Our university estuary group surveys creeks, mangrove edges and tidal flats where people and dinghies do too much damage or run aground. We need a small autonomous survey boat that one person can carry to the water, launch and recover. We build our own field equipment and expect to make three boats a year.

The boat follows survey lines with an echo sounder. It must also turn on the spot in a narrow creek and back out when it meets a bank. It works in warm salt water, strong sun and spray, touches sand and oyster shell, and passes under low branches. We rinse it with fresh water after each outing.

Crews change batteries at the ramp without tools. The sensor package must come off for another one while the hull stays closed. Propulsion must be able to be made dead from the shore, and by hand with the boat closed, while position reports continue.

It must take our standard items:
- a satellite and compass puck, 50 mm across, with two M2.5 holes 28 mm apart
- a computer on M2.5 holes at 58 x 49 mm
- an echo sounder with a transducer 24 mm across and 16 mm high, and a 32 x 52 mm board

Our chargers are for 11.1 V three-cell packs.

| Item | Target or limit |
|---|---|
| Length, ready to run | 900 mm at most |
| Width, sensor package fitted | 300 mm at most |
| Draught | 70 mm at most |
| Mass, with full payload | 2.5 kg at most |
| Sensor payload | 200 g |
| Survey speed | 1.5 m/s |
| Survey time on one charge | 45 minutes |
| Puck to nearest motor | 200 mm at least |
| Parts and outside work, with tooling spread over a year's boats | US$3,000 a boat |

## Design

**What a tidal creek asks of the boat**

Turning on the spot means steering with no way on. Backing out means drives that reverse at full value. I size for 10 N of thrust a side, which is an estimate to be tested. The other loads are a 10 N strike on the blade, and the boat's own weight of about 20 N when it grounds or snags.

**Two hulls, two propellers, no rudder**

| Choice | Taken | What loses, and why |
|---|---|---|
| Hull | Catamaran, 200 mm beam | A single hull as wide as the two sponsons together, about 118 mm, has less than a quarter of the roll stiffness |
| Steering | Unequal thrust, shafts 118 mm apart | A rudder does nothing at rest, and adds a servo and a linkage through the stern |
| Sounder | Floating pod, lashed to starboard | Towed astern, a 276 mm pod makes the boat 1,029 mm long. One on each side makes it 334 mm wide. A transducer in the hull can't be changed with the hull closed |
| Packs | Two of 2,200 mAh | Two of 1,500 mAh last 39 minutes. Two of 5,000 mAh bring the boat to about 2.55 kg |
| Shells | Formed sheet | Three boats a year can't pay for a 720 mm injection mould, and laid-up laminate takes hours a shell |

With one propeller ahead and one astern, the turning couple is 10 N x 0.118 m = 1.2 N m.

Each sponson is 48 mm deep under the seam. Amidships the section below the seam is about 6,400 mm², so 300 mm of length displaces 1.9 litres, nearly the whole boat. The ends are reserve.

A small blade on the transom helps the boat to track. Its tip lies 55 mm under the seam, 2 to 3 mm below the propellers. Its cheeks pinch the tongue that it hangs on, and it kicks up 80° when about 10 N strikes its tip.

**From motor to propeller**

Each motor is a 28 mm inrunner of 1,800 rpm per volt, so it gives 60 / (2π x 1,800) = 0.0053 N m an ampere. A survey at 1.5 m/s should take 27% throttle and 1 A from each pack. That is 3.7 A in the motor, or 0.02 N m against a rating of 0.06. A boat held against a bank would draw far more. The autopilot therefore caps the throttle at 50%, which I estimate at 12 A. Less the motor's own losses, that is about 0.06 N m, right at the rating, so a held boat's current must be measured and the cap set by it. A thermostat on each motor opens at 80 °C.

The shaft is solid, because it turns both ways. At the motor's peak of 0.105 N m, the 2.56 mm circle left behind the coupling's flat sees 16T/πd³ = 32 MPa, against about 118 at which annealed 316 yields in shear. The beam coupling is rated at 0.2 N m. Between bearings 175 mm apart, the shaft whirls near 14,900 rpm. The capped motor reaches 10,000 rpm unloaded at 11.1 V. A PTFE liner restrains the shaft if someone lifts the cap.

Thrust ahead passes through a PTFE washer to the bronze bush and the strut. Thrust astern goes through a second washer to the stuffing box. A lip seal there keeps the water aft.

Crews reach in beside the couplings to change packs, when the open hatch guards nothing. A printed cover therefore hides the top and sides of each coupling, and is open below and, close to the mount and stuffing box, at its ends. It is 15 mm wide inside, for the 12.7 mm that the coupling sweeps with its grub screws. Two screws hold it to the bed.

**Cooling that needs way on**

A pickup under each sponson feeds the motor's jacket, then the speed controller, then an outlet in the transom. At 1.5 m/s the ram pressure is ½ x 1,025 x 1.5² = 1,150 Pa, about 115 mm of water, and the hoses rise only 21 mm above the seam, so it needs no pump. The pickup rises inside as a standpipe to 4 mm above the seam.

**A closed hull with dead drives**

Each pack feeds its own drive through a fuse and a power switch. Both switches need a whole run loop: the radio receiver's output, both thermostats, and a reed switch under the hatch's edge. A magnet on the deck sets or resets the reed. Control and position reports are fed from the packs ahead of these switches, so they stay alive.

**A dry middle, and a puck well forward**

The electronics housing stands on the tunnel roof, between the motors and ahead of the packs. The autopilot on its lid reaches 34 mm above the seam, 1 mm higher than the inside of a plain deck, so the hatch has a bulge. The puck goes on the foredeck, because anywhere on the hatch it would be less than 200 mm from the motors. The mast folds 67° aft under a branch. A post between deck and tunnel roof backs it up, since the skin is only 1.3 mm thick.

**What the main pieces are made from**

| Pieces | Material | Process and what it asks |
|---|---|---|
| Hull, deck, hatch | ASA, 1.3 mm | Formed in hollow tools, so the sides lean to release; trimmed on a router |
| Beds, knee, hatch frame, bosses, coupling covers, mast, blade | PA12 | Powder printed; no tooling, so each can follow the shell's curves |
| Housing, lid, feet | ASA | Filament printed |
| Struts, jackets, propellers, transom fitting | Aluminium 6061-T6 | Turned or milled, anodised |
| Motor mounts, transom plate | Aluminium 5052-H32 | Laser cut; the mounts folded once |
| Shafts, blade stock | Stainless steel 316 | Turned and milled |
| Strut bushes, stuffing boxes | Phosphor bronze | Turned |
| Stuffing tubes | Brass C260 | Sawn from drawn tube |
| Pod tube, caps, collar | PVC | Sawn from 60 mm pipe, or turned and milled |

Motors, controllers, packs, couplings, shaft seals, glands, radios and computers are bought.

**Wires and hoses**

The puck's round cable seals in a gland with an insert. The pod's six loose wires can't seal that way, so they are potted in theirs. They meet the pod at two in-line plugs outside the hull. Both are sealed, since spray would corrode open contacts. All twelve hose ends sit over barbs, under clips and within reach of the hatch.

**Order of assembly**

1. Bond the beds and strut doublers into the hull, then fit the tubes, stuffing boxes and struts. The doublers hold the strut nuts, which no spanner reaches later.
2. Add the pickups, bow foam, mast post and seam strips.
3. Fit the hatch frame and transom knee to the deck, then bond the deck on.
4. Through the hatch, fit the motors, controllers, hoses and electronics. The shafts slide in from astern, and come out that way for service; the coupling covers go on after them.
5. Fit the mast, blade, packs and propellers, close the hatch and lash on the pod.

**Check against the brief**

| Target | Verdict |
|---|---|
| Length 900 mm | Met: 753 mm, or 785 with the blade kicked up |
| Width 300 mm | Met: 269 mm with the pod drawn up |
| Draught 70 mm | To be tested: 55 mm if the stern floats no lower than the seam |
| Mass 2.5 kg | Met by estimate: 1.96 kg with the sounder, 2.13 with 200 g of payload |
| Payload 200 g | Met: the pod displaces π x 3² x 27.6 = 780 cm³ and weighs about 220 g with its sounder, or 390 with 200 g in its place |
| Speed 1.5 m/s; turning on the spot; backing out | To be tested |
| 45 minutes | To be tested: 4.4 Ah x 0.8 / 3.7 A = 57 minutes, with an estimated 2 A for the drives and 1.7 A for the electronics |
| Puck 200 mm from motors | Met: about 230 mm with the mast up and 203 with it folded, counting only the distance fore and aft |
| Batteries without tools | Met: the pod's cords, tape, wing nuts and straps all come off by hand |
| Sensor change, hull closed | Met: two plugs and two cords |
| Drives dead from shore and by hand | To be tested: the run loop should do it, but the board's fuses and switches aren't in the model yet |
| Standard items | Met: puck screws 28 mm apart, computer inserts at 58 x 49, room for the 24 x 16 transducer and 32 x 52 board, three-cell packs |
| Sun, spray, sand, shell | Not shown: about 17 W of electronics warm a closed hull, and shell may cut 1.3 mm ASA. Try heat, leaks and dragging; a cut keel needs a strip |
| US$3,000 | Not costed; formed shells, printed nylon, pipe for the pod and bought drive parts serve it, but parts and tooling must be priced |

Weak spots, still open:
- No cooling water flows at rest, so a held boat relies on the throttle cap and the thermostats. If they trip too soon, it needs a pump.
- There is no anode. Aluminium, bronze and stainless steel share salt water, and depend on the rinse. Each strut and shaft needs a zinc one.
- The seal of the puck's gland insert is unproven. If it leaks when dunked, pot it.
- Each outlet bracket stands on only 25 mm² of glue, though the transom holds the tube too. Its foot must be widened.
- The pod's cords loop round two hatch studs, so opening the hatch means freeing the pod first. Deck eyes would end that.

design.py (build123d, millimetres) builds the pieces and their assembly, and ends with product, the parts list, where each made piece names the folder of its shop programs. Its other words: bodies: what moves as one, the first standing still; joins: how the copies of a body hold; joints: a tree, each at 0 in the pose drawn; holds_by: the pair that keeps a setting, or hand, or load; stops: copies that meet at the end of a range; cables: drawn only; order: each copy with the way it comes from, and how far; show: about six seconds of the product at work; yearly: how many are made in a year; spec: the ratings, loads, sizes and flows of such a product; drives: what moves each axis; tools: tool points with their payload; balances: it walks, flies, swims or balances. Part 1 of 3:

FILE: design.py
"""An autonomous estuarine survey catamaran: x to starboard, y forward, z up."""

import functools
import math

from build123d import *


# ---------------------------------------------------------------- sizes

# Hull and deck. Heights count from the seam between them, lengths from the transom.
SEAM = 55  # over the tip of the blade
WALL = 1.3
LIP, LIP_T = 2, 1  # the bonding flange round the seam, faced to its thickness after forming
BOND, BEDDING = 0.09, 0.2  # glue lines: on a moulded face, on the inside of a shell
LENGTH, TIP_Y, WING_Y = 720, 729, 662  # sponson, its point, leading edge of the deck between the sponsons
LINES = [  # y, half beam, deck height, keel depth
    (-6, 59, 11, 48), (0, 64, 12, 48), (18, 77, 14, 48), (38, 87, 16, 48), (62, 94, 19, 48), (100, 98.5, 23.5, 48),
    (160, 100, 29.5, 48), (250, 100, 34, 48), (330, 99, 34, 48), (400, 97.5, 31, 47), (490, 94.5, 27, 42),
    (585, 89.5, 21.5, 32), (635, 85, 18.5, 24), (670, 77, 16, 17), (700, 65, 13, 11), (LENGTH, 54, 10, 7)]
SHOULDER, CROWN = (6, 0.33), 0.1  # the deck's rounded side is so wide, and so much of its height more; its camber as a part of its height
FLARE, DEADRISE, CHINE_R, KEEL_R = 9, 9, 5, 3.4
TUNNEL_HALF, TIP_HALF = 38, 44
ROOF, STEP_Y = 18, 45  # tunnel roof under the seam, and where the sponsons end
RAKE = 0.08  # of the transom
NOTCH_HALF, NOTCH_Z, NOTCH_Y, NOTCH_END, NOTCH_BANK = 12.5, 6, 12, 52, 14  # the channel in the aft deck for the transom fitting
COVER_Y = 640  # where the bow covers begin
STRIP_Y, STRIP_BUTT = (62, 350, 636), 0.6  # the strips inside the seam
STRIP = [(0.18, 0), (0.75, 3), (1.2, 4), (2, 4), (1.2, 0)]  # half a section: how far in from the shells, z

# Hatch
HATCH_Y, HATCH_HALF, HATCH_R, HATCH_GAP = (114, 392), (77.5, 82), 10, 0.5
BULGE = [  # y, half width, height
    (119, 19, -1), (150, 26, 4), (200, 35, 11.5), (250, 43, 18), (295, 48, 21.5), (325, 47, 20), (348, 40, 15), (365, 29, 7.5), (379, 15, -1.5)]
LEDGE, FRAME_LAP, FRAME_T, GASKET_T, GASKET_FREE, STOP_D = 8, 7, 2.9, 1.1, 1.5, 6
STUDS = [(72.5, 157), (75.5, 330)]
STUD_SUNK, STUD_HOLE, WING_TURNS = 7, 4, (-35, 10, -35, 15)
WASHER_D, WASHER_T, WASHER_FITTED = 8, 2, 1.6
TAPE_W, TAPE_T, TAB_Y = 12, 0.35, 250

# Deck fittings
GLAND_AT, GLAND_D, GLAND_AF, GLAND_H, GLAND_BORE, GLAND_SEAL_L = (57, 441), 8, 11, 12.5, 4.6, 6
PUCK_CABLE_D, POWER_WIRE_D, DATA_WIRE_D = 3, 1.4, 1
POWER_WIRES, DATA_WIRES = [(-0.8, 1), (0.8, 1)], [(-1.5, -0.3), (1.5, -0.3), (-0.6, -1.3), (0.6, -1.3)]  # where they lie in a gland
SEAL_D, SEAL_T, SEAL_FITTED = 12, 1.5, 1.2
ANTENNA_Y, ANTENNA_D, KNUCKLE_Z, ANTENNA_SWING, WHIP_L, WHIP_LEAN = 61, 6, 15, 18, 36, 50
ANTENNA_FOOT_D, ANTENNA_PITCH = 9, 0.75

# Transom fitting and its blade
FITTING_HALF, FITTING_Y, FITTING_Z = 11, -LIP - 0.3, (-3, 8)  # y: its forward face; z: underside, top of the nose
FITTING_STEP_Y, NOSE_Y, NOSE_R, FITTING_GRUB_Z = -7.6, -12.5, 5.5, 3
PLATE_Y, PLATE_T = (FITTING_STEP_Y + 0.1, 10), 3
KNEE_SCREWS, FITTING_SCREWS = ([(x, y) for x in (-7.5, 0, 7.5)] for y in (6, -4.8))
FITTING_HOLE = 2.9  # for M2.5
STOCK_D, STOCK_PLAY, STOCK_TOP, STOCK_FLAT = 5, 0.06, 7.5, (4, 0.5)
STOCK_SEAT, STOCK_FLANGE, STOCK_BUSH_PRESS = (7, 2.5), (8.5, 0.8), 0.06  # of each bush: diameter, length
PIVOT_Z, PIVOT_HOLE, TONGUE_W, TONGUE_T, TONGUE_TOP, TONGUE_CHAMFER = -13, 3.2, 8, 3, -6, 2.3
HEAD_R, HEAD_T, HEAD_STOP, BLADE_KICK = 6.5, 7.6, (7.5, 11), 80  # the blade's head; its stop: reach, height
KNEE_W, KNEE_Y, KNEE_T = 24, (3, NOTCH_Y, 30), 2  # y: aft face, end of the top, end of the foot
BLADE = [(PIVOT_Z, 12, 6.8), (-25, 18, 6.4), (-40, 15, 5), (-SEAM, 10, 2.8)]  # z, chord, thickness
BLADE_RAKE = 8

# Mast: action-camera fingers, 3 mm on an M5 screw
MAST_Y, FOOT_TOP, FOOT_R = 545, 26.5, 19
POST_D, POST_WALL, POST_WINDOW = 36, 1.6, 16
POST_LAND, POST_GAPS = 6, (0.15, 0.4)  # glue lines: at its lands, and between them
BUCKLE_HALF, BUCKLE_T, BUCKLE_PLAY, BARB = 10.6, 2, 0.3, 1
PRONG_W, PRONG_H, PRONG_ROOT, PRONG_TIP = 2, 4, -2, -18
RAIL_W, RAIL_H, RAIL_Y = 2.4, 5.5, (-13, 8)
HINGE_Z, KNUCKLE_R, FINGER, FINGER_PITCH = 11, 6.5, 3, 6.25
FORK_HALF = FINGER_PITCH + FINGER / 2
ARM_TOP, WINDOW_Z, DISH_Z, PUCK_Z = 14, 17.5, 30, 36  # over the hinge
KNOB_L, KNOB_GRIP = 21, 14
PUCK_D, PUCK_H, PUCK_SCREW_X, PUCK_SCREW_Z = 50, 11, 14, 33
PUCK_EXIT_Y, PUCK_GROMMET = -14, (4.4, 2.5)  # the cable leaves its underside
MAST_RANGE, HEEL_REACH = (-8, 67), 9  # forward the arm's heel meets the buckle before the cable is taut; aft the puck lies on the deck

# Drive line, along z from the end of the sponson
PROP_X, SHAFT_DEEP, SHAFT_ANGLE = 59, 34.5, 3
STRUT_L, STRUT_FLANGE, STRUT_SCREW_X, STRUT_BORE = 28, (32, 12, 3), 11, 6.1
STRUT = [(4.6, -STRUT_L), (5, 0.4 - STRUT_L), (6, -STRUT_FLANGE[2])]  # radius, z
BUSH_D, BUSH_L, BUSH_FLANGE, BUSH_SEAT_L = 7, 14, 1.5, 16
BUSH = [(3.2, BUSH_L), (BUSH_D / 2 - 0.04, BUSH_L - 0.6), (BUSH_D / 2 - 0.04, 0), (5, 0), (5, -BUSH_FLANGE)]  # held by retaining compound
BONDED_SEAL = (7.5, 3.6, 1)  # under an M3 head
DOUBLER, DOUBLER_BOSS = (32, 11, 2), (9, 2.4)
SHAFT_D, SHAFT_PLAY, SHAFT_THREAD, SHAFT_FLAT = 4, 0.04, 9, (4, 0.4)
END_FLOAT, THRUST_D, THRUST_T = 0.1, 10, 1  # at each of the two thrust washers
DOG_D, DOG_L, DOG_LUG = 11, 8, (2, 1.8)
DOG_Z = -STRUT_L - BUSH_FLANGE - END_FLOAT - THRUST_T  # its forward face
PROP_Z = DOG_Z - DOG_L
HUB_D, HUB_L, PROP_SLOT, PROP_PITCH, BLADE_Z, BLADE_TURN = 8, 18, (2.2, 2), 45, -7.3, -55
BLADE_EDGE = 0.4  # the mill can't leave a sharp edge
PROP_BLADE = [(2.6, 10.6, 2), (4.5, 12, 1.9), (6.5, 13.4, 1.7), (8.5, 14.4, 1.5), (11, 14.2, 1.3), (13.2, 11.8, 1.1), (14.8, 8, 0.9), (15.7, 3.6, 0.6)]  # radius, chord, thickness
MOTOR_Z, MOTOR_D, MOTOR_L, MOTOR_SHAFT, MOTOR_SHAFT_L, MOTOR_HOLES = 205, 28, 40, 3.175, 15, 19
MOUNT_T, MOUNT_W, MOUNT_TOP, MOUNT_DROP, MOUNT_FOOT, MOUNT_HOLE, MOUNT_SCREW = 2, 30, 13, 12, 20, 8, (9, 13)
THERMOSTAT, THERMOSTAT_Y = (13.5, 5.4, 2.4), -7  # on the motor's end bell
COUPLING_Z, COUPLING_D, COUPLING_L, COUPLING_GRUB, COUPLING_GRIP = 177.5, 12, 18.5, 3.2, 7  # z: its aft face
GUARD_HALF, GUARD_WALL, GUARD_ROOF, GUARD_SKIRT = 7.5, 1.5, 2.5, 6.4  # the coupling's cover; its sides end just over the mount's screws
GUARD_Z, GUARD_SCREW, GUARD_POST = (168.5, 175, 199.5), (8.5, 171.5), (5.6, 8)  # z: where its tab and its sides begin, and its forward end; post: width, length
NECK_D, NECK_CONE = 3, (-0.6, 0.2)  # the shaft's forward end, which passes the seal without touching it
SHAFT_Z = (PROP_Z - HUB_L - 6.5, COUPLING_Z + COUPLING_GRIP)
SHAFT_FLATS = [(SHAFT_D - SHAFT_PLAY, DOG_Z - DOG_L / 2), (NECK_D - SHAFT_PLAY, COUPLING_Z + COUPLING_GRUB)]  # diameter, z
STUFFING_Z, STUFFING_L, STUFFING_SOCKET, LIP_SEAL = COUPLING_Z - THRUST_T - END_FLOAT, 20, 5, (8, 2)  # z: its thrust face; the seal is a 4 x 8 x 2
STUFFING = [(THRUST_D / 2, 0), (THRUST_D / 2, -3.5), (3.8, -4.7), (3.8, -STUFFING_L)]  # radius, z
TUBE_D, TUBE_WALL, TUBE_Z = 6, 0.5, (-10, STUFFING_Z - STUFFING_L + STUFFING_SOCKET)
LINER, LINER_Z = (4.8, 4.2), (BUSH_L - STRUT_L + 0.3, TUBE_Z[1] - 0.3)  # trapped between the bearings, against whirl

# Cooling, to starboard. Each hose end lies over a barb, under a clip and within reach of the hatch
SPIGOT = [(1.7, 0), (2.2, -2.5), (2.2, -3), (1.8, -3), (1.8, -9)]  # radius, z from its mouth
HOSE, HOSE_GRIP, HOSE_BEND, CLIP_AT, CLIP = (5.5, 3.5), 8.5, 12, 5.8, (3.5, 0.4)  # clip: width, thickness
WATER_TUBE_D, WATER_TUBE_WALL = 5, 1.2
PICKUP_AT, PICKUP_Z = (82, 240), (-44.5, 4)  # a standpipe, whose top is above the waterline
PICKUP_BOSS = [(7, 0), (7, 1.5), (4.2, 11)]  # radius, z
JACKET_Z, JACKET_D, JACKET_L, JACKET_BORE = 6, 33.4, 28, 28.2  # from the motor's face
JACKET_GROOVES = [(1.5, 3.5, 30.4), (5, 23, 30), (24.5, 26.5, 30.4)]  # from, to, diameter: O-ring 28 x 1.5, water, O-ring
JACKET_RIB, JACKET_RIB_Z = (8, 19), (3.5, 24.5)  # the nipples' seat: width, height over the axis
NIPPLE_Z, NIPPLE_THREAD, NIPPLE_PITCH, NIPPLE_AF, NIPPLE_HEX, NIPPLE_BORE = (8, 20), 5, 0.5, 7, 2.5, 2.4
NIPPLE_SHANK = [(2.1, 0), (2.1, -1), (NIPPLE_THREAD / 2, -1), (NIPPLE_THREAD / 2, -3.7), (2.1, -4.1)]  # relief and thread
NIPPLE_TOP = NIPPLE_HEX - SPIGOT[-1][1]
LANE_X, LANE_Z = 33.5, -12  # on the tunnel roof, under the packs' way out
OUTLET_AT, OUTLET_MOUTH, OUTLET_PROUD, BRACKET_BACK = (30, 5.4), (33.3, 134, -11), 1, 20  # x and z on the transom; its inner end; the bracket from there
HOSE_RUNS = {  # how far it runs straight off its first spigot, its corners, and how far straight onto its last
    "pickup": (17, [], 13), "jacket": (13, [(LANE_X, 274, 21)], 84), "outlet": (5, [], 5)}

# Batteries and electronics
PACK, PACK_X, PACK_Y, TRAY_Z = (34, 105, 24), 61, 106, -19
TRAY_L, TRAY_LIPS, PACK_PAD = 111, (14, 4), (26, 12, 8)  # the pad takes up packs of 103 to 108 mm
TRAY_Y = (PACK_Y + PACK[1] - TRAY_L, PACK_Y + PACK[1])
RIB_Y, STRAP_Y = (108, 158, 196), (133, 181)
ROOF_Z = WALL - ROOF
ESC, ESC_AT, ESC_PAD, ESC_PIPE_L = (26, 50, 14), (15.5, 170), (24, 44, 2), 40
ESC_Z = ROOF_Z + ESC_PAD[2] - 0.2
REED, REED_AT = (5, 20, 4), (-79, 290)
HOUSING_Y, HOUSING, HOUSING_WALL, HOUSING_FLOOR = 212, (68, 170, 27), 1.6, 1.6
BAY_W, BAY_Y, BAY_H, CARD_WAY = 60, 78, 9, 16
FOOT_H, BOSS_H = 5, 7
HOUSING_Z = ROOF_Z + FOOT_H
HOUSING_SCREWS = [(x, y) for y in (18, 118) for x in (-10, 10)]
LID_T, LID_SCREWS = 1.6, [(x, y) for y in (90, 124) for x in (-36, 36)]
BOARD, BOARD_Y = (56, 74, 1.6), 40
BOARD_HOLES = [(x, y) for y in (-33, 33) for x in (-24.5, 24.5)]
BOARD_PLUGS = {  # the plus and the minus pad of each plug
    "port pack": ((-7.4, -31), (-14.6, -31)), "starboard pack": ((7.4, -31), (14.6, -31)),
    "port drive": ((-18.6, -4), (-11.4, -4)), "starboard drive": ((18.6, -4), (11.4, -4)),
    "pod": ((24, 6), (24, 11)), "computer": ((13.5, 32), (11, 32)), "autopilot": ((-5, 32), (-12.5, 32)),
    "receiver": ((-20.5, 25.5), (-24.5, 25.5)), "reed switch": ((-22, 19), (-24, 19)),
    "port thermostat": ((-24, 12.5), (-22, 12.5)), "starboard thermostat": ((-22, 5.6), (-24, 5.6))}
SENSE_PADS, RUN_PAD = [(-10, 32), (-7.5, 32)], (-22.5, 25.5)  # the packs' voltages, and the receiver's switch output
COMPUTER, COMPUTER_Y, SOCKETS_Y = (56, 85, 1.6), 81.5, 87.5
COMPUTER_HOLES = [(x, y) for y in (3.5, 61.5) for x in (-24.5, 24.5)]  # Raspberry Pi, 58 x 49
AUTOPILOT, AUTOPILOT_Y, AUTOPILOT_PAD = (38, 38, 14), 103, (34, 34, 3)
MODEM, MODEM_Y, RECEIVER, RECEIVER_AT, RADIO_PAD = (66, 24, 9), 142, (11, 26, 5), (26, 107), (10, 22, 1)
FOAM_T, FOAM = 25, [(470, -35), (550, -28), (630, -15), (630, 11), (550, 18), (470, 23)]

# Pod, along z from its aft face: 60 mm PVC pipe
POD_AT, POD_DIP, POD_TOE, POD_L = (133.5, 68, 13), 1, 0.45, 276
PIPE_D, PIPE_WALL, PIPE_PITCH = 60, 1.6, 1
CAP_D, CAP_L, CAP_END = 67, 15, 2
PLUG_L, PLUG_SPIGOT, PLUG_BORE, PLUG_SEAM = 10, (57, 6), 53, 0.5  # the front cap
PIPE_SOCKET = (PLUG_SPIGOT[0] + 0.2, PLUG_SPIGOT[1] + 1)  # bored, since the pipe's own bore may be 56 to 56.8
CAP_RELIEF, CAP_LUG = (5, 60.4), (4, 3, 35)  # relief: to z, diameter; lug: width, length, radius
CAP_RIBS, CAP_RIB_W, CAP_RIB_ARC, CAP_RIB_TURNS, CAP_MARK, CAP_RAMP = (19.5, 25), 2, 40, (0, 120, 240), 2.6, 7  # ramps: so high, and falling by so many degrees
CAP_PANEL, CAP_PANEL_RIM, CAP_PANEL_SUNK = (24, 13, 0.8), 1, 0.5
POD_GASKET = (CAP_D + 0.5, PIPE_D + 0.2, 1.5, 1.2)  # outside, inside, thickness, fitted
COLLAR_Z, COLLAR_D, COLLAR_L = CAP_L + POD_GASKET[3], CAP_D, 6
PIPE_Z = (CAP_END + 1.5, POD_L - PLUG_L)
POD_GLAND_Z, POD_GLAND_TURN = 252, 17
POD_PAD_T = 1  # under the gland, on the crown of the pipe
BAND_Z, BAND_W, BAND_T, LASHING_ANGLE = (73, 230), 3.6, 1, 27
CORD_D, KNOT_D, CORD_TAILS = 4.5, 8, (7, 14)  # the height to which each tail hangs
TRANSDUCER, TRANSDUCER_Y, TRANSDUCER_Z, EPOXY = (24, 16), -25, 40, (28, 3)  # y: its face; its bed: diameter, height up its side
SLED_Y, SLED_T, SLED_W, SLED_D = -5, 1.6, 51, 55.2
SOUNDER, SOUNDER_Z, SOUNDER_BOSS = (32, 52, 1.6), 150, 5
SOUNDER_HOLES = [(x, z) for z in (-22, 22) for x in (-12, 12)]
POWER_JOINT = ((79, 416, 70), (111, 364, 68))  # the ends of the plugs that hang in the pod's wires
DATA_JOINT = ((70, 425, 47), (86, 398, 50))

LEAD_IN = 0.3  # chamfer at the mouth of a bore

UP = (Align.CENTER, Align.CENTER, Align.MIN)
DOWN = (Align.CENTER, Align.CENTER, Align.MAX)
SIDES = (-1, 1)


def tan(degrees):
    return math.tan(math.radians(degrees))


def polar(radius, degrees):
    return radius * math.cos(math.radians(degrees)), radius * math.sin(math.radians(degrees))


# ---------------------------------------------------------------- the hull's lines

def faired(rows, y):
    """The row at y, on a curve that passes through the given rows and never overshoots them."""
    rates = [[(v - u) / (b[0] - a[0]) for u, v in zip(a, b)] for a, b in zip(rows, rows[1:])]
    slopes = [rates[0], *([2 * p * q / (p + q) if p * q > 0 else 0 for p, q in zip(a, b)] for a, b in zip(rates, rates[1:])), rates[-1]]
    k = max([0] + [i for i, r in enumerate(rows[:-1]) if r[0] <= y])
    h = rows[k + 1][0] - rows[k][0]
    t = (y - rows[k][0]) / h
    return [(1 + 2 * t) * (1 - t) ** 2 * a + t * (1 - t) ** 2 * h * p + t * t * (3 - 2 * t) * b + t * t * (t - 1) * h * q
            for a, b, p, q in zip(rows[k], rows[k + 1], slopes[k], slopes[k + 1])]


def lines_at(y, inset=0):
    """Half beam, deck height and keel depth at y, of the skin or of a surface that lies inset under it."""
    here, ahead = faired(LINES, y), faired(LINES, y + 1)
    return [a - inset * math.hypot(1, b - a) for a, b in zip(here[1:], ahead[1:])]


def stations(first, last, count):
    return [first + (last - first) * k / count for k in range(count + 1)]


def shoulder_at(y):
    return SHOULDER[0] + SHOULDER[1] * lines_at(y)[1]


def deck_z(x, y):
    half, high, _ = lines_at(y)
    return high * (1 - CROWN * (x / (half - shoulder_at(y))) ** 2)


def bilge_z(x):
    """What is bedded on the floor of a sponson's aft half stands at this height."""
    return WALL + BEDDING - LINES[0][3] + (x - TUNNEL_HALF) * tan(DEADRISE)


def on_deck(x, y):
    """The plane that touches the deck at x, y."""
    across, along = Vector(1, 0, deck_z(x + 0.5, y) - deck_z(x - 0.5, y)), Vector(0, 1, deck_z(x, y + 0.5) - deck_z(x, y - 0.5))
    return Plane((x, y, deck_z(x, y)), across, across.cross(along))


def outlet_plane(side):
    """Where a water outlet passes the transom: z aft along it, x across the boat and outboard."""
    (x, z), inner = OUTLET_AT, Vector(side * OUTLET_MOUTH[0], *OUTLET_MOUTH[1:])
    outer = Vector(side * x, z * RAKE, z)
    return Plane(outer, (outer - inner).cross(Vector(0, 0, -side)), outer - inner)


def shaft_plane(side):
    """Where a drive line leaves its sponson: z forward along the shaft, y up."""
    return Plane((side * PROP_X, STEP_Y + (SHAFT_DEEP - ROOF) * tan(SHAFT_ANGLE), -SHAFT_DEEP), (-1, 0, 0), (0, *polar(1, SHAFT_ANGLE)))


def pod_plane():
    """The pod's aft face: z forward along it, y up, x toward the hull."""
    return Plane(Pos(POD_AT) * Rot(0, 0, POD_TOE) * Plane((0, 0, 0), (-1, 0, 0), (0, *polar(1, -POD_DIP))).location)


def closed(side, middle):
    """A section from the edges of its starboard side and the one across the middle."""
    edges = [*side, *middle, *(edge.mirror(Plane.YZ) for edge in side[::-1])]
    foot = side[0] @ 0
    return Wire([*edges, Edge.make_line((-foot.X, foot.Y, foot.Z), foot)])


def deck_section(y, inset):
    half, high, _ = lines_at(y, inset)
    sag, edge = CROWN * lines_at(y)[1], half - shoulder_at(y) + inset
    foot, knee = Vector(half, y, 0), Vector(edge, y, high - sag)
    down, out = Vector(0.12, 0, -1), Vector(1, 0, -2 * sag / edge)
    shoulder = Edge.make_bezier(foot + down * 3, foot - down * (0.55 * knee.Z), knee + out * (0.62 * (half - edge)), knee)
    return closed([shoulder], [Edge.make_bezier(knee, (0, y, high + sag), (-edge, y, knee.Z))])


def hull_section(y, inset):
    half, _, deep = lines_at(y, inset)
    flare, rise = tan(FLARE), tan(DEADRISE)
    chine_z = (rise * (half - TUNNEL_HALF) - deep) / (1 - rise * flare)
    chine, top, keel = Vector(half + flare * chine_z, y, chine_z), Vector(half + flare * 3, y, 3), Vector(0, y, -deep - rise * TUNNEL_HALF)
    r = min(CHINE_R, 0.22 * lines_at(y)[2] + 1) - 0.8 * inset
    a, b = chine + (top - chine).normalized() * r, chine + (keel - chine).normalized() * r
    return closed([Edge.make_line(top, a), Edge.make_bezier(a, chine, b), Edge.make_line(b, keel)], [])


def bulge_section(y, inset):
    """A flared foot, a side and a domed roof, with a light crease between the two."""
    _, half, high = faired(BULGE, y)
    climb = faired(BULGE, y + 1)[2] - high

    def point(across, up, slope, sunk=0):
        x = across * half
        return Vector(x, y, deck_z(x, y) + up * high - sunk - inset * math.hypot(1, slope * high / half, min(up + 0.3, 1) * climb))

    crease = point(0.6, 0.8, 1)
    side = Edge.make_bezier(point(1.14, 0, 0, 1.2), point(0.88, 0, 1.6), point(0.84, 0.5, 2), crease)
    roof = Edge.make_bezier(crease, point(0, 1.2, 0), (-crease.X, y, crease.Z))
    return closed([Edge.make_line((side.position_at(0).X, y, 5), side @ 0), side], [roof])


def notch_section(y, inset):
    """A flat floor between two banks that ease into the deck; forward, the floor rises until it is gone."""
    half = NOTCH_HALF + 0.5 * inset
    brim = deck_z(half + NOTCH_BANK, y) + 0.5 - inset
    fade = max(0, y - NOTCH_Y) / (NOTCH_END - NOTCH_Y)
    floor = NOTCH_Z - inset + (brim + inset - 0.1 - NOTCH_Z) * fade * fade * (3 - 2 * fade)
    bank = Edge.make_bezier((half + NOTCH_BANK, y, brim), (half + 0.35 * NOTCH_BANK, y, brim - 0.2 * (brim - floor)), (half + 0.35 * NOTCH_BANK, y, floor), (half, y, floor))
    return closed([Edge.make_line((half + NOTCH_BANK, y, 30), bank @ 0), bank], [Edge.make_line(bank @ 1, (-half, y, floor))])


@functools.cache
def lofted(section, inset):
    return Solid.make_loft([section(y, inset) for y in stations(LINES[0][0], LENGTH - inset, 44)])


def athwart(points, radii=()):
    """A side profile (y, z) with rounded knuckles, carried right across the boat."""
    with BuildPart() as block:
        with BuildSketch(Plane.YZ) as side:
            Polygon(*points, align=None)
            for point, radius in zip(points, radii):
                if radius:
                    fillet(side.vertices().sort_by_distance((*point, 0))[0], radius)
        extrude(amount=130, both=True)
    return block.part


def column(sketch):
    """A plan outline carried up through the boat."""
    return Solid.extrude(sketch.face().moved(Pos(0, 0, -60)), (0, 0, 140))


def ridges(solid, where):
    """The solid's sharp outside edges whose middle lies where asked."""
    sides, found = {}, []
    for face in solid.faces():
        for edge in face.edges():
            sides.setdefault(edge, []).append(face)
    for edge, faces in sides.items():
        if where(p := edge @ 0.5):
            a, b = faces[0].normal_at(p), faces[-1].normal_at(p)
            if a.get_angle(b) > 55 and not solid.is_inside(p + (a - b) * 0.1):
                found.append(edge)
    return found


def fork(way, inset):
    """The gap between the sponsons, which widens away from the seam: way is 1 above it and -1 below."""
    lean, first = (tan(9), 540) if way > 0 else (tan(3), -20)
    rows = [(-20, TUNNEL_HALF), (560, TUNNEL_HALF), (640, TUNNEL_HALF), (TIP_Y + 16, TIP_HALF + 2)]
    return Solid.make_loft([Wire.make_polygon([(s * (faired(rows, y)[1] + inset + lean * z), y, way * z) for s, z in ((1, -8), (1, 70), (-1, 70), (-1, -8))])
                            for y in stations(first, TIP_Y + 12, 20)])


def ends(way, inset):
    """What the raked transom and stems take off a loft."""
    return [athwart([(inset - 5 * RAKE, -5 * way), (inset + 70 * RAKE, 70 * way), (-20, 70 * way), (-20, -5 * way)]),
            athwart([(LENGTH + 1 - 1.1 * inset, -5 * way), (LENGTH - 11 - 1.1 * inset, 25 * way), (750, 25 * way), (750, -5 * way)])]


@functools.cache
def deck_body(w):
    """The deck as a solid, or with w the room under it."""
    top = (athwart([(556, 24.6 - w), (WING_Y - 3 - w, 10.5 - w), (WING_Y + 1 - w, -6), (730, -6), (730, 60), (556, 60)], (0, 8 - w)) & fork(1, w)).solid()
    scoop = top.fillet(2 + w, ridges(top, lambda p: abs(p.X) > 30 and 560 < p.Y < WING_Y + 2 and p.Z < 30))
    notch = Solid.make_loft([notch_section(y, w) for y in stations(-8, NOTCH_END, 15)])
    body = (lofted(deck_section, w) - scoop - notch - ends(1, w)).solid()
    return body.fillet(2.6 - w, ridges(body, lambda p: p.Y < 10 and p.Z > 0))


@functools.cache
def hull_body(w):
    """The lower hull as a solid, or with w the room inside it."""
    roof = [(-15, w - ROOF), (450, w - ROOF), (WING_Y - 2 - w, w - 7), (WING_Y + 1 - w, 6), (730, 6), (730, -69), (-15, -69)]
    under = (athwart(roof, (0, 1000, 5 - w)) & fork(-1, w)).solid()
    tunnel = under.fillet(2 + w, ridges(under, lambda p: abs(p.X) > 30 and 0 < p.Y < WING_Y + 2 and p.Z > -30))
    step = athwart([(-20, w - ROOF), (STEP_Y + w, w - ROOF), (STEP_Y + w + 50 * tan(SHAFT_ANGLE), w - ROOF - 50), (-20, w - ROOF - 50)], (0, 1 + w))
    body = (lofted(hull_section, w) - tunnel).solid()
    body = body.fillet(KEEL_R - w, ridges(body, lambda p: 30 < abs(p.X) < 50 and p.Z < -20 and p.Y > 100))
    return (body - step - ends(-1, w)).solid()


@functools.cache
def hatch_body(w):
    """The deck with the teardrop bulge on it, or with w the room under both."""
    bulge = Solid.make_loft([bulge_section(y, w) for y in stations(BULGE[0][0], BULGE[-1][0], 34)])
    return (lofted(deck_section, w) + bulge).solid()


def plan_outline(grow):
    with BuildSketch() as plan:
        with BuildLine():
            places = (-grow, 8, 18, 38, 62, 100, *stations(160, 560, 5), 600, 635, 670, 700, LENGTH - 4)
            side = Spline(*[(lines_at(y, -grow)[0], y) for y in places], (TIP_HALF + grow + 0.5, TIP_Y + grow - LIP))
            Polyline(side @ 1, (TIP_HALF - grow + 1.5, TIP_Y + grow - LIP), (TUNNEL_HALF - grow, WING_Y + grow), (0, WING_Y + grow), (0, -grow), side @ 0)
        make_face()
        fillet(plan.vertices().sort_by_distance((TUNNEL_HALF, WING_Y, 0))[0], 5.5)
        mirror(about=Plane.YZ)
    return plan.sketch


def hatch_corners(grow):
    (aft, fore), (a, f) = HATCH_Y, HATCH_HALF
    return [(a + grow, aft - grow), (f + grow, fore + grow), (-f - grow, fore + grow), (-a - grow, aft - grow)]


def hatch_outline(grow=0):
    with BuildSketch() as outline:
        Polygon(*hatch_corners(grow), align=None)
        fillet(outline.vertices(), max(HATCH_R + grow, 5))
    return outline.sketch


def stud_places():
    return [(side * x, y) for side in SIDES for x, y in STUDS]


def ledge_outline(grow):
    """From the hatch's edge, or beyond it, in to the opening, with a pad at each stud."""
    with BuildSketch() as ledge:
        add(hatch_outline(grow))
        add(hatch_outline(-LEDGE), mode=Mode.SUBTRACT)
        with Locations(*stud_places()):
            Circle(4.8)
    return ledge.sketch


def layer(tool, outer, inner):
    """What of a tool lies between two surfaces that follow the deck."""
    return (tool & lofted(deck_section, outer)) - lofted(deck_section, inner)


def bore(plane, d, depth):
    """A drilling square to a plane, as deep on each side of it."""
    return Solid.make_cylinder(d / 2, 2 * depth, plane.offset(-depth))


def hull_holes():
    """Plane and diameter of each hole in the lower hull."""
    holes = []
    for side in SIDES:
        end = shaft_plane(side).reverse()
        holes += [(end, TUBE_D + 0.05), *((end.shift_origin(end.from_local_coords((s * STRUT_SCREW_X, 0, 0))), 3.4) for s in SIDES)]
        holes.append((Plane((side * PICKUP_AT[0], PICKUP_AT[1], bilge_z(PICKUP_AT[0]) - WALL - BEDDING), z_dir=(0, 0, -1)), WATER_TUBE_D + 0.05))
    return holes


def deck_holes():
    """Plane and diameter of each hole in the deck."""
    return [*((on_deck(side * GLAND_AT[0], GLAND_AT[1]), GLAND_D + 0.2) for side in SIDES), (on_deck(0, ANTENNA_Y), ANTENNA_D + 0.2),
            *((outlet_plane(side), WATER_TUBE_D + 0.05) for side in SIDES), *((Plane((x, y, NOTCH_Z)), FITTING_HOLE) for x, y in KNEE_SCREWS)]


# ---------------------------------------------------------------- shells and hatch

def make_hull():
    with BuildPart() as hull:
        add(hull_body(0))
        split(bisect_by=Plane.XY.offset(-BOND), keep=Keep.BOTTOM)
        extrude(Pos(0, 0, -BOND) * plan_outline(LIP), LIP_T - BOND, dir=(0, 0, -1))
        add(hull_body(WALL), mode=Mode.SUBTRACT)
        add([bore(plane, d, 3) for plane, d in hull_holes()], mode=Mode.SUBTRACT)
    return hull.part


def make_deck():
    with BuildPart() as deck:
        add(deck_body(0))
        split(bisect_by=Plane.XY.offset(BOND))
        extrude(Pos(0, 0, BOND) * plan_outline(LIP), LIP_T - BOND, dir=(0, 0, 1))
        add(deck_body(WALL), mode=Mode.SUBTRACT)
        add(column(hatch_outline(HATCH_GAP)), mode=Mode.SUBTRACT)
        add([bore(plane, d, 3) for plane, d in deck_holes()], mode=Mode.SUBTRACT)
    return deck.part


def seam_strip(first, last):
    """Bonded inside the hull's rim and standing over it: it guides the deck on, and makes the seam a lap. Turned over, it fits to port."""
    section = [*STRIP, *[(inset, -z) for inset, z in STRIP[::-1] if z]]
    with BuildPart() as strip:
        for y in stations(first, last, 16):
            with BuildSketch(Plane.XZ.offset(-y)):
                Polygon(*[(lines_at(y, WALL)[0] - inset, z) for inset, z in section], align=None)
        loft()
    return strip.part


def make_aft_seam_strip():
    return seam_strip(STRIP_Y[0], STRIP_Y[1] - STRIP_BUTT)


def make_fore_seam_strip():
    return seam_strip(*STRIP_Y[1:])


def make_hatch():
    with BuildPart() as hatch:
        add(hatch_body(0) & column(hatch_outline()))
        add(hatch_body(WALL), mode=Mode.SUBTRACT)
        with Locations(*stud_places()):
            Cylinder(STUD_HOLE / 2, 50, align=UP, mode=Mode.SUBTRACT)
    return hatch.part


def make_hatch_frame():
    """Bonded under the edge of the opening: the hatch's ledge. At each stud a boss, and a collar that keeps the gasket from being crushed."""
    with BuildSketch() as recess:
        add(hatch_outline(1.5))
        with Locations(*stud_places()):
            Circle(STOP_D / 2, mode=Mode.SUBTRACT)
    with BuildPart() as frame:
        add(column(ledge_outline(FRAME_LAP)) & lofted(deck_section, WALL + BEDDING))
        add(lofted(deck_section, WALL + FRAME_T), mode=Mode.SUBTRACT)
        add(column(recess.sketch) - lofted(deck_section, WALL + GASKET_T), mode=Mode.SUBTRACT)
        for x, y in stud_places():
            with Locations((x, y, deck_z(x, y) - STUD_SUNK - 2)):
                Cylinder(4.6, STUD_SUNK - 1, align=UP)
                Cylinder(1.6, 12, align=UP, mode=Mode.SUBTRACT)
                add(hexagon(5.7, 2), mode=Mode.SUBTRACT)
    return frame.part


def make_hatch_gasket():
    """Adhesive closed-cell foam, squeezed 27% with the hatch flush and 40% on the collars. Between the studs the tape does the sealing."""
    with BuildPart() as gasket:
        add(layer(column(ledge_outline(-0.3)), WALL + GASKET_T - GASKET_FREE, WALL + GASKET_T))
        with Locations(*stud_places()):
            Cylinder(STOP_D / 2 + 0.1, 50, align=UP, mode=Mode.SUBTRACT)
    return gasket.part


def taped(outline):
    """Vinyl tape stuck on the deck within a plan outline."""
    with BuildPart() as tape:
        add(layer(column(outline), -TAPE_T, -0.02))
    return tape.part


def mirrored(piece):
    with BuildPart() as other:
        add(mirror(piece, about=Plane.YZ, mode=Mode.PRIVATE))
    return other.part


def tape_edge(y):
    """The point at y on the inboard edge of the starboard run."""
    (aft, fore), (a, f) = HATCH_Y, HATCH_HALF
    return a - TAPE_W / 2 + (f - a) * (y - aft + TAPE_W / 2) / (fore - aft + TAPE_W), y


def make_side_tape():
    """The starboard run, with its pull tab; it passes round the studs' washers."""
    outer_aft, outer_fore = hatch_corners(TAPE_W / 2)[:2]
    with BuildSketch() as run:
        Polygon(outer_aft, outer_fore, tape_edge(outer_fore[1]), tape_edge(outer_aft[1]), align=None)
        for edge, way in zip(HATCH_Y, (1, -1)):
            x, y = tape_edge(edge + way * TAPE_W / 2)
            Polygon(*[(x + 1, y), (x + 1, y + 9 * way), (x - 8, y)][::way], align=None)
        with Locations((HATCH_HALF[0] - TAPE_W / 2 - 1, TAB_Y)):
            Rectangle(12, TAPE_W - 2)
        with Locations(*STUDS):
            Circle(WASHER_D / 2 + 0.2, mode=Mode.SUBTRACT)
    return taped(run.sketch)


def end_tape(end):
    """The run across the aft (0) or fore (1) edge. It laps the side runs, and is drawn butted to them."""
    (a, aft), (f, fore) = (tape_edge(HATCH_Y[end] + side * TAPE_W / 2) for side in SIDES)
    with BuildSketch() as run:
        Polygon((a, aft), (f, fore), (-f, fore), (-a, aft), align=None)
    return taped(run.sketch)


def make_antenna_patch():
    with BuildSketch() as patch:
        with Locations((0, ANTENNA_Y)):
            Rectangle(20, 14)
            Circle(ANTENNA_FOOT_D / 2 + 0.1, mode=Mode.SUBTRACT)
    return taped(patch.sketch)


def make_cross_patch():
    """Two crossed strips of tape on the port side, drawn as one."""
    with BuildPart() as patch:
        with BuildSketch(Plane.YZ.offset(-110)):
            with Locations((176, 11.5)):
                Rectangle(38, 7, rotation=19)
                Rectangle(38, 7, rotation=-19)
        extrude(amount=30)
        add(lofted(deck_section, -TAPE_T), mode=Mode.INTERSECT)
        add(lofted(deck_section, -0.02), mode=Mode.SUBTRACT)
    return patch.part


def sponson_tip(w, y):
    """The starboard bow ahead of y, flange and all, grown by w."""
    with BuildPart() as tip:
        for way, section in ((1, deck_section), (-1, hull_section)):
            half = Solid.make_box(100, 100, 40, Plane((0, y, 20 * way - 20)))
            add((lofted(section, -w) & half) - fork(way, -w) - ends(way, -w)[1])
        extrude(Pos(0, 0, -LIP_T - w) * plan_outline(LIP + w), 2 * (LIP_T + w), dir=(0, 0, 1))
        add(Solid.make_box(90, 100, 100, Plane((20, y, -50))), mode=Mode.INTERSECT)
    return tip.part


def make_bow_cover():
    """Tape wrapped round the starboard bow."""
    with BuildPart() as cover:
        add(sponson_tip(TAPE_T, COVER_Y))
        add(sponson_tip(0.05, COVER_Y - 2), mode=Mode.SUBTRACT)
        add(Solid.make_box(TUNNEL_HALF + 3.5, WING_Y + 10, 100, Plane((0, 0, -50))), mode=Mode.SUBTRACT)
    return cover.part


def make_flotation_block():
    """Drawn flat: x forward, y up."""
    with BuildPart() as block:
        with BuildSketch():
            Polygon(*FOAM, align=None)
        extrude(amount=FOAM_T, dir=(0, 0, 1))
    return block.part


# ---------------------------------------------------------------- plain shapes and standard parts

def turned(profile, hole=0):
    """A solid of revolution about z from its outside (radius, z), with a bore."""
    with BuildPart() as part:
        with BuildSketch(Plane.XZ):
            Polygon((hole / 2, profile[0][1]), *profile, (hole / 2, profile[-1][1]), align=None)
        revolve()
    return part.part


def lead_in(d, z, inward):
    """What a chamfer takes off the mouth of a bore that runs from z, up (1) or down (-1)."""
    return turned([(d / 2 + LEAD_IN, z), (d / 2, z + inward * LEAD_IN)])


def ring(outside, inside, thick):
    with BuildPart() as part:
        Cylinder(outside / 2, thick, align=UP)
        Cylinder(inside / 2, thick, align=UP, mode=Mode.SUBTRACT)
    return part.part


def hexagon(flats, high, hole=0):
    with BuildPart() as part:
        with BuildSketch():
            RegularPolygon(flats / 2, 6, major_radius=False)
            if hole:
                Circle(hole / 2, mode=Mode.SUBTRACT)
        extrude(amount=high)
    return part.part


def slab(size, radius=2):
    with BuildPart() as part:
        with BuildSketch():
            RectangleRounded(size[0], size[1], radius)
        extrude(amount=size[2])
    return part.part


def screw(d, length, head, key):
    """Head (radius, z) over the bearing face at z = 0, with a socket."""
    top = head[-1][1]
    with BuildPart() as part:
        add(turned([(0.38 * d, -length), (d / 2, 0.12 * d - length), (d / 2, 0), *head]))
        with Locations((0, 0, top / 2)):
            add(hexagon(key, top), mode=Mode.SUBTRACT)
    return part.part


def cap_screw(length):
    return screw(3, length, [(2.75, 0), (2.75, 2.7), (2.5, 3)], 2.5)


def button_screw(length):
    return screw(3, length, [(2.85, 0), (2.85, 0.25), (2.6, 0.7), (2, 1.3), (1.2, 1.65)], 2)


def small_button_screw(length):
    return screw(2.5, length, [(2.35, 0), (2.35, 0.2), (2.15, 0.55), (1.65, 1.05), (1, 1.4)], 1.5)


def pan_screw(length):
    return screw(2.5, length, [(2.5, 0), (2.5, 0.9), (2.1, 1.7), (1.45, 2.1)], 1.8)


def hex_bolt(d, length, flats, high):
    with BuildPart() as bolt:
        add(hexagon(flats, high))
        add(turned([(0.38 * d, -length), (d / 2, 0.12 * d - length), (d / 2, 0)]))
    return bolt.part


def grub_screw(length):
    with BuildPart() as grub:
        add(turned([(1.15, -length), (1.5, 0.35 - length), (1.5, 0)]))
        with Locations((0, 0, -1.2)):
            add(hexagon(1.5, 1.2), mode=Mode.SUBTRACT)
    return grub.part


def lock_nut(d, flats, high, whole):
    with BuildPart() as nut:
        add(hexagon(flats, high, d))
        add(turned([(0.47 * flats, high), (0.4 * flats, whole)], d))
    return nut.part


def insert(d):
    return turned([(d / 2 + 0.5, -4), (d / 2 + 0.5, 0)], d)


def make_wing_nut():
    with BuildPart() as nut:
        with BuildSketch(Plane.XZ):
            Polygon((2, 1.4), (2.8, 1.4), (5.8, 3.7), (7.5, 6.9), (5.1, 7.8), (2, 3.9), align=None)
            mirror(about=Plane.YZ)
        extrude(amount=0.6, both=True)
        add(turned([(3, 0), (2.4, 3.9)], 3))
    return nut.part


def make_o_ring():
    with BuildPart() as seal:
        Torus((MOTOR_D + 1.5) / 2, 0.75)
    return seal.part


def make_gland():
    """M8 x 1.25 nylon cable gland, thread down."""
    with BuildPart() as gland:
        add(turned([(GLAND_D / 2, -8), (GLAND_D / 2, 0), (4.5, 0), (4.5, 9.5), (4.9, 9.5), (4.6, 11.3), (3.4, GLAND_H)], GLAND_BORE))
        add(hexagon(GLAND_AF, 2.5, GLAND_BORE))
        with Locations((0, 0, 3.8)):
            add(hexagon(GLAND_AF - 1, 5.9, GLAND_BORE))
    return gland.part


def make_gland_potting():
    """A gland seals only on a round jacket, so the pod's six loose wires are potted in theirs."""
    with BuildPart() as potting:
        Cylinder(GLAND_BORE / 2, GLAND_SEAL_L, align=UP)
        for wires, d in ((POWER_WIRES, POWER_WIRE_D), (DATA_WIRES, DATA_WIRE_D)):
            with Locations(*wires):
                Cylinder(d / 2, GLAND_SEAL_L, align=UP, mode=Mode.SUBTRACT)
    return potting.part


def make_stud_washer():
    return ring(WASHER_D, 3.2, WASHER_T)


def make_gland_seal():
    return ring(SEAL_D, GLAND_D, SEAL_T)


def make_antenna_seal():
    return ring(ANTENNA_FOOT_D, ANTENNA_D, SEAL_T)


# ---------------------------------------------------------------- transom and antenna

def fitting_outline():
    with BuildSketch() as outline:
        with BuildLine():
            flank = (polar(NOSE_R, -35)[0], NOSE_Y + polar(NOSE_R, -35)[1])
            Polyline(flank, (FITTING_HALF, FITTING_STEP_Y), (FITTING_HALF, FITTING_Y), (-FITTING_HALF, FITTING_Y), (-FITTING_HALF, FITTING_STEP_Y), (-flank[0], flank[1]))
            ThreePointArc((-flank[0], flank[1]), (0, NOSE_Y - NOSE_R), flank)
        make_face()
        fillet([v for v in outline.vertices() if abs(v.X) > FITTING_HALF - 1], 1)
    return outline.sketch


def make_transom_fitting():
    """The nose that holds the blade's stock in two bushes, screwed under the transom plate."""
    low, top = FITTING_Z
    with BuildPart() as fitting:
        extrude(Pos(0, 0, low) * fitting_outline(), top - low, dir=(0, 0, 1))
        add(athwart([(FITTING_STEP_Y, NOTCH_Z), (0, NOTCH_Z), (0, top), (FITTING_STEP_Y, top)]), mode=Mode.SUBTRACT)
        with Locations(*FITTING_SCREWS):
            Cylinder(1.25, 30, mode=Mode.SUBTRACT)
        with Locations((0, NOSE_Y)):
            Cylinder(STOCK_D / 2 + 0.1, 30, mode=Mode.SUBTRACT)
            with Locations((0, 0, low), (0, 0, top)):
                Cylinder(STOCK_SEAT[0] / 2, 2 * STOCK_SEAT[1] + 0.4, mode=Mode.SUBTRACT)
        with Locations(Plane((0, NOSE_Y, FITTING_GRUB_Z), z_dir=(0, -1, 0))):
            Cylinder(1.5, 10, align=UP, mode=Mode.SUBTRACT)
    return fitting.part


def make_transom_plate():
    """Lies in the deck's channel, bedded in sealant: three screws go into the knee, and three into the fitting."""
    with BuildPart() as plate:
        with BuildSketch():
            with Locations((0, sum(PLATE_Y) / 2)):
                RectangleRounded(2 * FITTING_HALF, PLATE_Y[1] - PLATE_Y[0], 1)
            with Locations(*KNEE_SCREWS, *FITTING_SCREWS):
                Circle(FITTING_HOLE / 2, mode=Mode.SUBTRACT)
        extrude(amount=PLATE_T)
    return plate.part


def stock_bush_profile():
    r, (flange, thick) = (STOCK_SEAT[0] + STOCK_BUSH_PRESS) / 2, STOCK_FLANGE
    return [(r - LEAD_IN, -STOCK_SEAT[1]), (r, LEAD_IN - STOCK_SEAT[1]), (r, 0), (flange / 2, 0), (flange / 2, thick)]


def make_stock_bush():
    return turned(stock_bush_profile(), STOCK_D)


def stock_profile():
    """Radius and z, from the top down."""
    r, wide, shoulder = (STOCK_D - STOCK_PLAY) / 2, TONGUE_W / 2, FITTING_Z[0] - STOCK_FLANGE[1]
    return [(r - 0.4, STOCK_TOP), (r, STOCK_TOP - 0.4), (r, shoulder), (wide, shoulder), (wide, PIVOT_Z - wide + TONGUE_CHAMFER), (wide - TONGUE_CHAMFER, PIVOT_Z - wide)]


def make_blade_stock():
    """The grub screw, on a flat, sets the tongue and with it the blade fore and aft."""
    with BuildPart() as stock:
        add(turned(stock_profile()))
        with Locations(*[(side * (TONGUE_T + TONGUE_W) / 2, 0, TONGUE_TOP) for side in SIDES]):
            Box(TONGUE_W, 2 * TONGUE_W, 20, align=DOWN, mode=Mode.SUBTRACT)
        with Locations((0, 0, PIVOT_Z)):
            Cylinder(PIVOT_HOLE / 2, TONGUE_W, rotation=(0, 90, 0), mode=Mode.SUBTRACT)
        with Locations((0, STOCK_FLAT[1] - (STOCK_D - STOCK_PLAY) / 2 - 1, FITTING_GRUB_Z)):
            Box(TONGUE_W, 2, STOCK_FLAT[0], mode=Mode.SUBTRACT)
    return stock.part


def make_transom_knee():
    """Screwed under the deck's channel first, which places it, and bonded to the tunnel roof as the deck goes on."""
    (aft, fore, toe), low, top = KNEE_Y, ROOF_Z + BOND, NOTCH_Z - WALL
    with BuildPart() as knee:
        with BuildSketch(Plane.YZ) as side:
            Polygon((aft, low), (toe, low), (toe, low + KNEE_T), (fore, top - 3), (fore, top), (aft, top), align=None)
            chamfer(side.vertices().group_by(Axis.X)[0], 0.4)
        extrude(amount=KNEE_W / 2, both=True)
        with Locations((0, toe, low + KNEE_T)):
            Box(KNEE_W - 2 * KNEE_T, 2 * (toe - fore), 30, align=UP, mode=Mode.SUBTRACT)
        with Locations(*[(x, y, top) for x, y in KNEE_SCREWS]):
            Cylinder(1.75, 6, align=DOWN, mode=Mode.SUBTRACT)
    return knee.part

def make_blade():
    """It keeps the boat tracking. Its cheeks pinch the stock's tongue, and it kicks up aft when about 10 N strike its tip."""
    with BuildPart() as blade:
        for z, chord, thick in BLADE:
            with BuildSketch(Plane.XY.offset(z)):
                with Locations((0, (z - PIVOT_Z) * tan(BLADE_RAKE))):
                    Ellipse(chord / 2, thick / 2, rotation=90)
        loft()
        pivot = Plane.YZ.shift_origin((0, 0, PIVOT_Z))
        with BuildSketch(pivot):
            Circle(HEAD_R)
            RectangleRounded(*HEAD_STOP, 1.5, align=(Align.MIN, Align.CENTER))
        extrude(amount=HEAD_T / 2, both=True)
        with BuildSketch(pivot):  # the room that the tongue sweeps; its two ends are the stops
            Circle(TONGUE_W / 2 + 0.6)
            for turn in stations(0, BLADE_KICK, 2):
                Rectangle(TONGUE_W + 0.04, 14, rotation=turn, align=(Align.CENTER, Align.MIN))
        extrude(amount=TONGUE_T / 2 + 0.1, both=True, mode=Mode.SUBTRACT)
        add(bore(pivot, PIVOT_HOLE, HEAD_T), mode=Mode.SUBTRACT)
    return blade.part


def make_antenna_base():
    with BuildPart() as base:
        add(turned([(ANTENNA_D / 2, -8), (ANTENNA_D / 2, 0), (ANTENNA_FOOT_D / 2, 0), (ANTENNA_FOOT_D / 2, 1.2), (3.4, 2.2), (3.4, 5), (3, 5.5), (3, KNUCKLE_Z - 3.5)]))
        with BuildSketch(Plane.YZ):
            with Locations((0, KNUCKLE_Z - 2)):
                SlotCenterToCenter(4, 4.4, rotation=90)
        extrude(amount=2.2, both=True)
        with Locations((0, 0, KNUCKLE_Z - 3)):
            Box(2, 8, 8, align=UP, mode=Mode.SUBTRACT)
        with Locations((0, 0, KNUCKLE_Z)):
            Cylinder(0.8, 4.4, rotation=(0, 90, 0))
    return base.part


def make_antenna_whip():
    with BuildPart() as whip:
        with BuildSketch(Plane.YZ):
            with Locations((0, 2)):
                SlotCenterToCenter(4, 4.4, rotation=90)
            Circle(0.8, mode=Mode.SUBTRACT)
        extrude(amount=1, both=True)
        add(turned([(2.2, 3.2), (3, 4.2), (2.6, WHIP_L - 2), (2.1, WHIP_L - 0.7), (1, WHIP_L)]))
    return whip.part


# ---------------------------------------------------------------- mast

def make_mast_post():
    """Bedded in thickened epoxy between the tunnel roof and the deck, which alone is too thin for a knock on the mast. Two lands at each end set the glue line."""
    tube = Pos(0, MAST_Y, -ROOF) * ring(POST_D, POST_D - 2 * POST_WALL, ROOF + FOOT_TOP)
    lands = tube & Solid.make_box(2 * POST_D, POST_LAND, 100, Plane((-POST_D, MAST_Y - POST_LAND / 2, -50)))
    with BuildPart() as post:
        for wall, gap in zip((lands, tube), POST_GAPS):
            add(wall & hull_body(WALL).moved(Pos(0, 0, gap)))
            add(wall & deck_body(WALL).moved(Pos(0, 0, -gap)))
        with Locations((0, MAST_Y, 5)):
            Cylinder(POST_WINDOW / 2, POST_D + 2, rotation=(90, 0, 0), mode=Mode.SUBTRACT)
    return post.part


def make_mast_foot():
    """An adhesive pad with a tether lug and two rails for the buckle. Its top is z = 0."""
    with BuildPart() as foot:
        with BuildSketch():
            Circle(FOOT_R)
            with Locations((FOOT_R - 1, -3)):
                SlotOverall(12, 10)
            with Locations((FOOT_R + 1, -3), (3 - FOOT_R, -3)):
                Circle(1.3, mode=Mode.SUBTRACT)
        extrude(amount=-8)
        fillet(foot.faces().sort_by(Axis.Z)[-1].outer_wire().edges(), 0.6)
        for side in SIDES:
            with Locations((side * (BUCKLE_HALF + 0.2 + RAIL_W / 2), sum(RAIL_Y) / 2)):
                Box(RAIL_W, RAIL_Y[1] - RAIL_Y[0], RAIL_H, align=UP)
            with Locations((side * (BUCKLE_HALF - 0.5), 1.5, RAIL_H)):
                Box(2, 13, RAIL_H - PRONG_H - BUCKLE_PLAY, align=DOWN)
        add(lofted(deck_section, -BOND).moved(Pos(0, -MAST_Y, -FOOT_TOP)), mode=Mode.SUBTRACT)
    return foot.part


def fingers(places, reach):
    """Hinge fingers about the x axis that run to z = reach."""
    with BuildPart() as part:
        for x in places:
            with BuildSketch(Plane.YZ.offset(x)):
                Circle(KNUCKLE_R)
                with Locations((0, reach / 2)):
                    Rectangle(2 * KNUCKLE_R, abs(reach))
                Circle(2.65, mode=Mode.SUBTRACT)
            extrude(amount=FINGER / 2, both=True)
        chamfer(part.edges().filter_by(GeomType.CIRCLE), LEAD_IN)
    return part.part


def make_mast_buckle():
    """Slides into the foot from ahead, until its two prongs snap out behind the rails. A pinch of 5 N on their tips frees it."""
    h, catch, stop = BUCKLE_HALF, RAIL_Y[0] - BUCKLE_PLAY / 2, RAIL_Y[1] + BUCKLE_PLAY / 2
    with BuildPart() as buckle:
        with BuildSketch():
            Polygon((0, -16), (4, -16), (FORK_HALF - 1.5, -12), (FORK_HALF, -KNUCKLE_R), (FORK_HALF, PRONG_ROOT), (h, PRONG_ROOT), (h, 11), (h - 2, 14), (0, 14), align=None)
            mirror(about=Plane.YZ)
        extrude(amount=BUCKLE_T, dir=(0, 0, 1))
        with BuildSketch():
            Polygon((h - PRONG_W, PRONG_TIP), (h - 0.2, PRONG_TIP), (h + BARB, catch - 0.7), (h + BARB, catch), (h, catch), (h, stop), (h + RAIL_W, stop), (h + RAIL_W, 11),
                    (h - PRONG_W, 14), align=None)
            mirror(about=Plane.YZ)
        extrude(amount=PRONG_H, dir=(0, 0, 1))
        with Locations((0, 0, HINGE_Z)):
            add(fingers((-FINGER_PITCH, 0, FINGER_PITCH), 1 - HINGE_Z))
        with BuildSketch(Plane((-FORK_HALF, 0, HINGE_Z), (0, 1, 0), (-1, 0, 0))):  # the nut's boss, flattened to pass over the rail
            Circle(5.8)
            Rectangle(12, 2 * (HINGE_Z - RAIL_H - BUCKLE_PLAY), mode=Mode.INTERSECT)
            RegularPolygon(4.1, 6, major_radius=False, mode=Mode.SUBTRACT)
        extrude(amount=3)
    return buckle.part


def make_mast_arm():
    """A heel on each finger lands on the buckle when the mast is knocked forward."""
    places, sole = (-FINGER_PITCH / 2, FINGER_PITCH / 2), BUCKLE_T - HINGE_Z
    with BuildPart() as arm:
        add(fingers(places, KNUCKLE_R + 1))
        for x in places:
            with BuildSketch(Plane.YZ.offset(x).rotated((-MAST_RANGE[0], 0, 0))):
                Polygon((2, -5), (HEEL_REACH - 3, sole), (HEEL_REACH, sole), (HEEL_REACH, sole + 2), (5.5, 0), align=None)
            extrude(amount=FINGER / 2 - LEAD_IN, both=True)
        with Locations((0, 0, KNUCKLE_R + 0.5)):
            add(slab((13, 13, ARM_TOP - KNUCKLE_R - 0.5), 1.5))
        with Locations((0, 0, ARM_TOP - 2)):
            add(slab((17, 14, 2), 1.5))
        with Locations((0, 0, ARM_TOP)):
            add(slab((8, 8, 1.5), 1))
            Cylinder(2, 11, mode=Mode.SUBTRACT)
    return arm.part


def make_puck_cradle():
    with BuildPart() as cradle:
        with Locations((0, 0, ARM_TOP)):
            add(slab((19, 12, DISH_Z - ARM_TOP + 1), 2))
        chamfer(cradle.faces().sort_by(Axis.Z)[0].edges(), 1.2)
        with Locations((0, 0, WINDOW_Z)):
            Box(9.5, 20, DISH_Z - WINDOW_Z, align=UP, mode=Mode.SUBTRACT)
        add(turned([(12, DISH_Z), (15, DISH_Z + 2.5), (20, PUCK_Z - 1.2), (20, PUCK_Z)], 6.5))
        with Locations((0, 0, ARM_TOP)):
            add(slab((8.3, 8.3, 1.5), 1), mode=Mode.SUBTRACT)
            Cylinder(1.7, 10, mode=Mode.SUBTRACT)
        with Locations((0, 0, WINDOW_Z)):
            Cylinder(3.25, 20, align=UP, mode=Mode.SUBTRACT)
        with Locations(*[(side * PUCK_SCREW_X, 0, PUCK_SCREW_Z) for side in SIDES]):
            Cylinder(2.8, 6, align=DOWN, mode=Mode.SUBTRACT)
            Cylinder(1.45, 6, align=UP, mode=Mode.SUBTRACT)
        with BuildSketch(Plane.XY.offset(DISH_Z)):  # the cable's way
            with Locations((0, PUCK_EXIT_Y - 4)):
                SlotCenterToCenter(8, PUCK_GROMMET[0] + 0.6, rotation=90)
        extrude(amount=PUCK_Z - DISH_Z, mode=Mode.SUBTRACT)
    return cradle.part


def make_thumb_knob():
    """Takes the head of an M5 bolt."""
    with BuildPart() as knob:
        add(turned([(4, 0), (3.8, 8), (4.4, 11), (5.9, KNOB_GRIP), (6.5, 17), (6.5, KNOB_L - 1), (6, KNOB_L)], 5.2))
        with Locations((0, 0, KNOB_L)):
            with PolarLocations(8.6, 6, 30):
                Cylinder(3.2, 12, align=DOWN, mode=Mode.SUBTRACT)
        with Locations((0, 0, KNOB_GRIP)):
            add(hexagon(8.2, KNOB_L - KNOB_GRIP), mode=Mode.SUBTRACT)
    return knob.part


def make_puck():
    r = PUCK_D / 2
    with BuildPart() as puck:
        seam = [(r, 3.2), (r - 0.4, 3.5), (r, 3.8)]
        add(turned([(r - 3, 0), (r, 2), *seam, (r, 5), (r - 2.2, 9.7), (r - 3, 10.1), (r - 12, 10.8), (3, PUCK_H)]))
        with Locations((0, PUCK_EXIT_Y)):
            Cylinder(PUCK_GROMMET[0] / 2, PUCK_GROMMET[1], align=DOWN)
        with Locations(*[(side * PUCK_SCREW_X, 0) for side in SIDES]):
            Cylinder(1.25, 5, align=UP, mode=Mode.SUBTRACT)
    return puck.part


# ---------------------------------------------------------------- pod

def pod_gland_plane():
    """On the pipe, in the pod's coordinates."""
    out = Vector(*polar(1, 90 - POD_GLAND_TURN), 0)
    return Plane(out * (PIPE_D / 2) + Vector(0, 0, POD_GLAND_Z), (0, 0, 1), out)


def make_pod_tube():
    """The aft end is threaded M60 x 1, and the forward end is bored for its cap."""
    (aft, fore), r = PIPE_Z, PIPE_D / 2
    with BuildPart() as tube:
        add(turned([(r - 0.6, aft), (r, aft + 0.6), (r, fore - PLUG_SEAM), (r - PLUG_SEAM, fore)], PIPE_D - 2 * PIPE_WALL))
        with Locations((0, 0, fore)):
            Cylinder(PIPE_SOCKET[0] / 2, PIPE_SOCKET[1], align=DOWN, mode=Mode.SUBTRACT)
        add(bore(pod_gland_plane(), GLAND_D + 0.2, 5), mode=Mode.SUBTRACT)
    return tube.part


def make_pod_collar():
    """Cemented on the pipe: the seat of the aft cap's gasket."""
    return ring(COLLAR_D, PIPE_D + 0.2, COLLAR_L)


def make_gland_pad():
    """Bonded on the pipe, which curves away too far for a flat seal."""
    with BuildPart() as pad:
        with Locations((0, 0, POD_PAD_T - 2)):
            add(ring(SEAL_D + 0.6, GLAND_D + 0.3, 2))
        with Locations((0, 0, -PIPE_D / 2)):
            Cylinder(PIPE_D / 2 + BOND, 20, rotation=(0, 90, 0), mode=Mode.SUBTRACT)
    return pad.part


def plug_profile():
    r, end = PLUG_SPIGOT[0] / 2, PLUG_L + PLUG_SPIGOT[1]
    return [(r - 0.4, end), (r, end - 0.6), (r, PLUG_L), (PIPE_D / 2 - PLUG_SEAM, PLUG_L), (PIPE_D / 2, PLUG_L - PLUG_SEAM), (PIPE_D / 2, 0)]


def make_front_cap():
    """A hollow plug, cemented into the pipe."""
    with BuildPart() as cap:
        add(turned(plug_profile()))
        with Locations((0, 0, CAP_END)):
            Cylinder(PLUG_BORE / 2, 20, align=UP, mode=Mode.SUBTRACT)
    return cap.part


def cap_ribs(turn):
    """One of the three pairs of grip ribs."""
    with BuildSketch() as ribs:
        for radius in CAP_RIBS:
            SlotArc(Edge.make_circle(radius, start_angle=turn - CAP_RIB_ARC / 2, end_angle=turn + CAP_RIB_ARC / 2), CAP_RIB_W)
    return ribs.sketch


def cap_ramp(turn):
    """The plane on which the tops of a pair of ribs fall away."""
    start = -polar(CAP_RIBS[0], CAP_RIB_ARC / 2)[1]
    return Plane(Rot(0, 0, turn) * Pos(0, start, -CAP_MARK) * Rot(CAP_RAMP, 0, 0))


def cap_panel(inset=0):
    with BuildSketch() as panel:
        RectangleRounded(CAP_PANEL[0] - 2 * inset, CAP_PANEL[1] - 2 * inset, 2.6 - inset)
    return panel.sketch
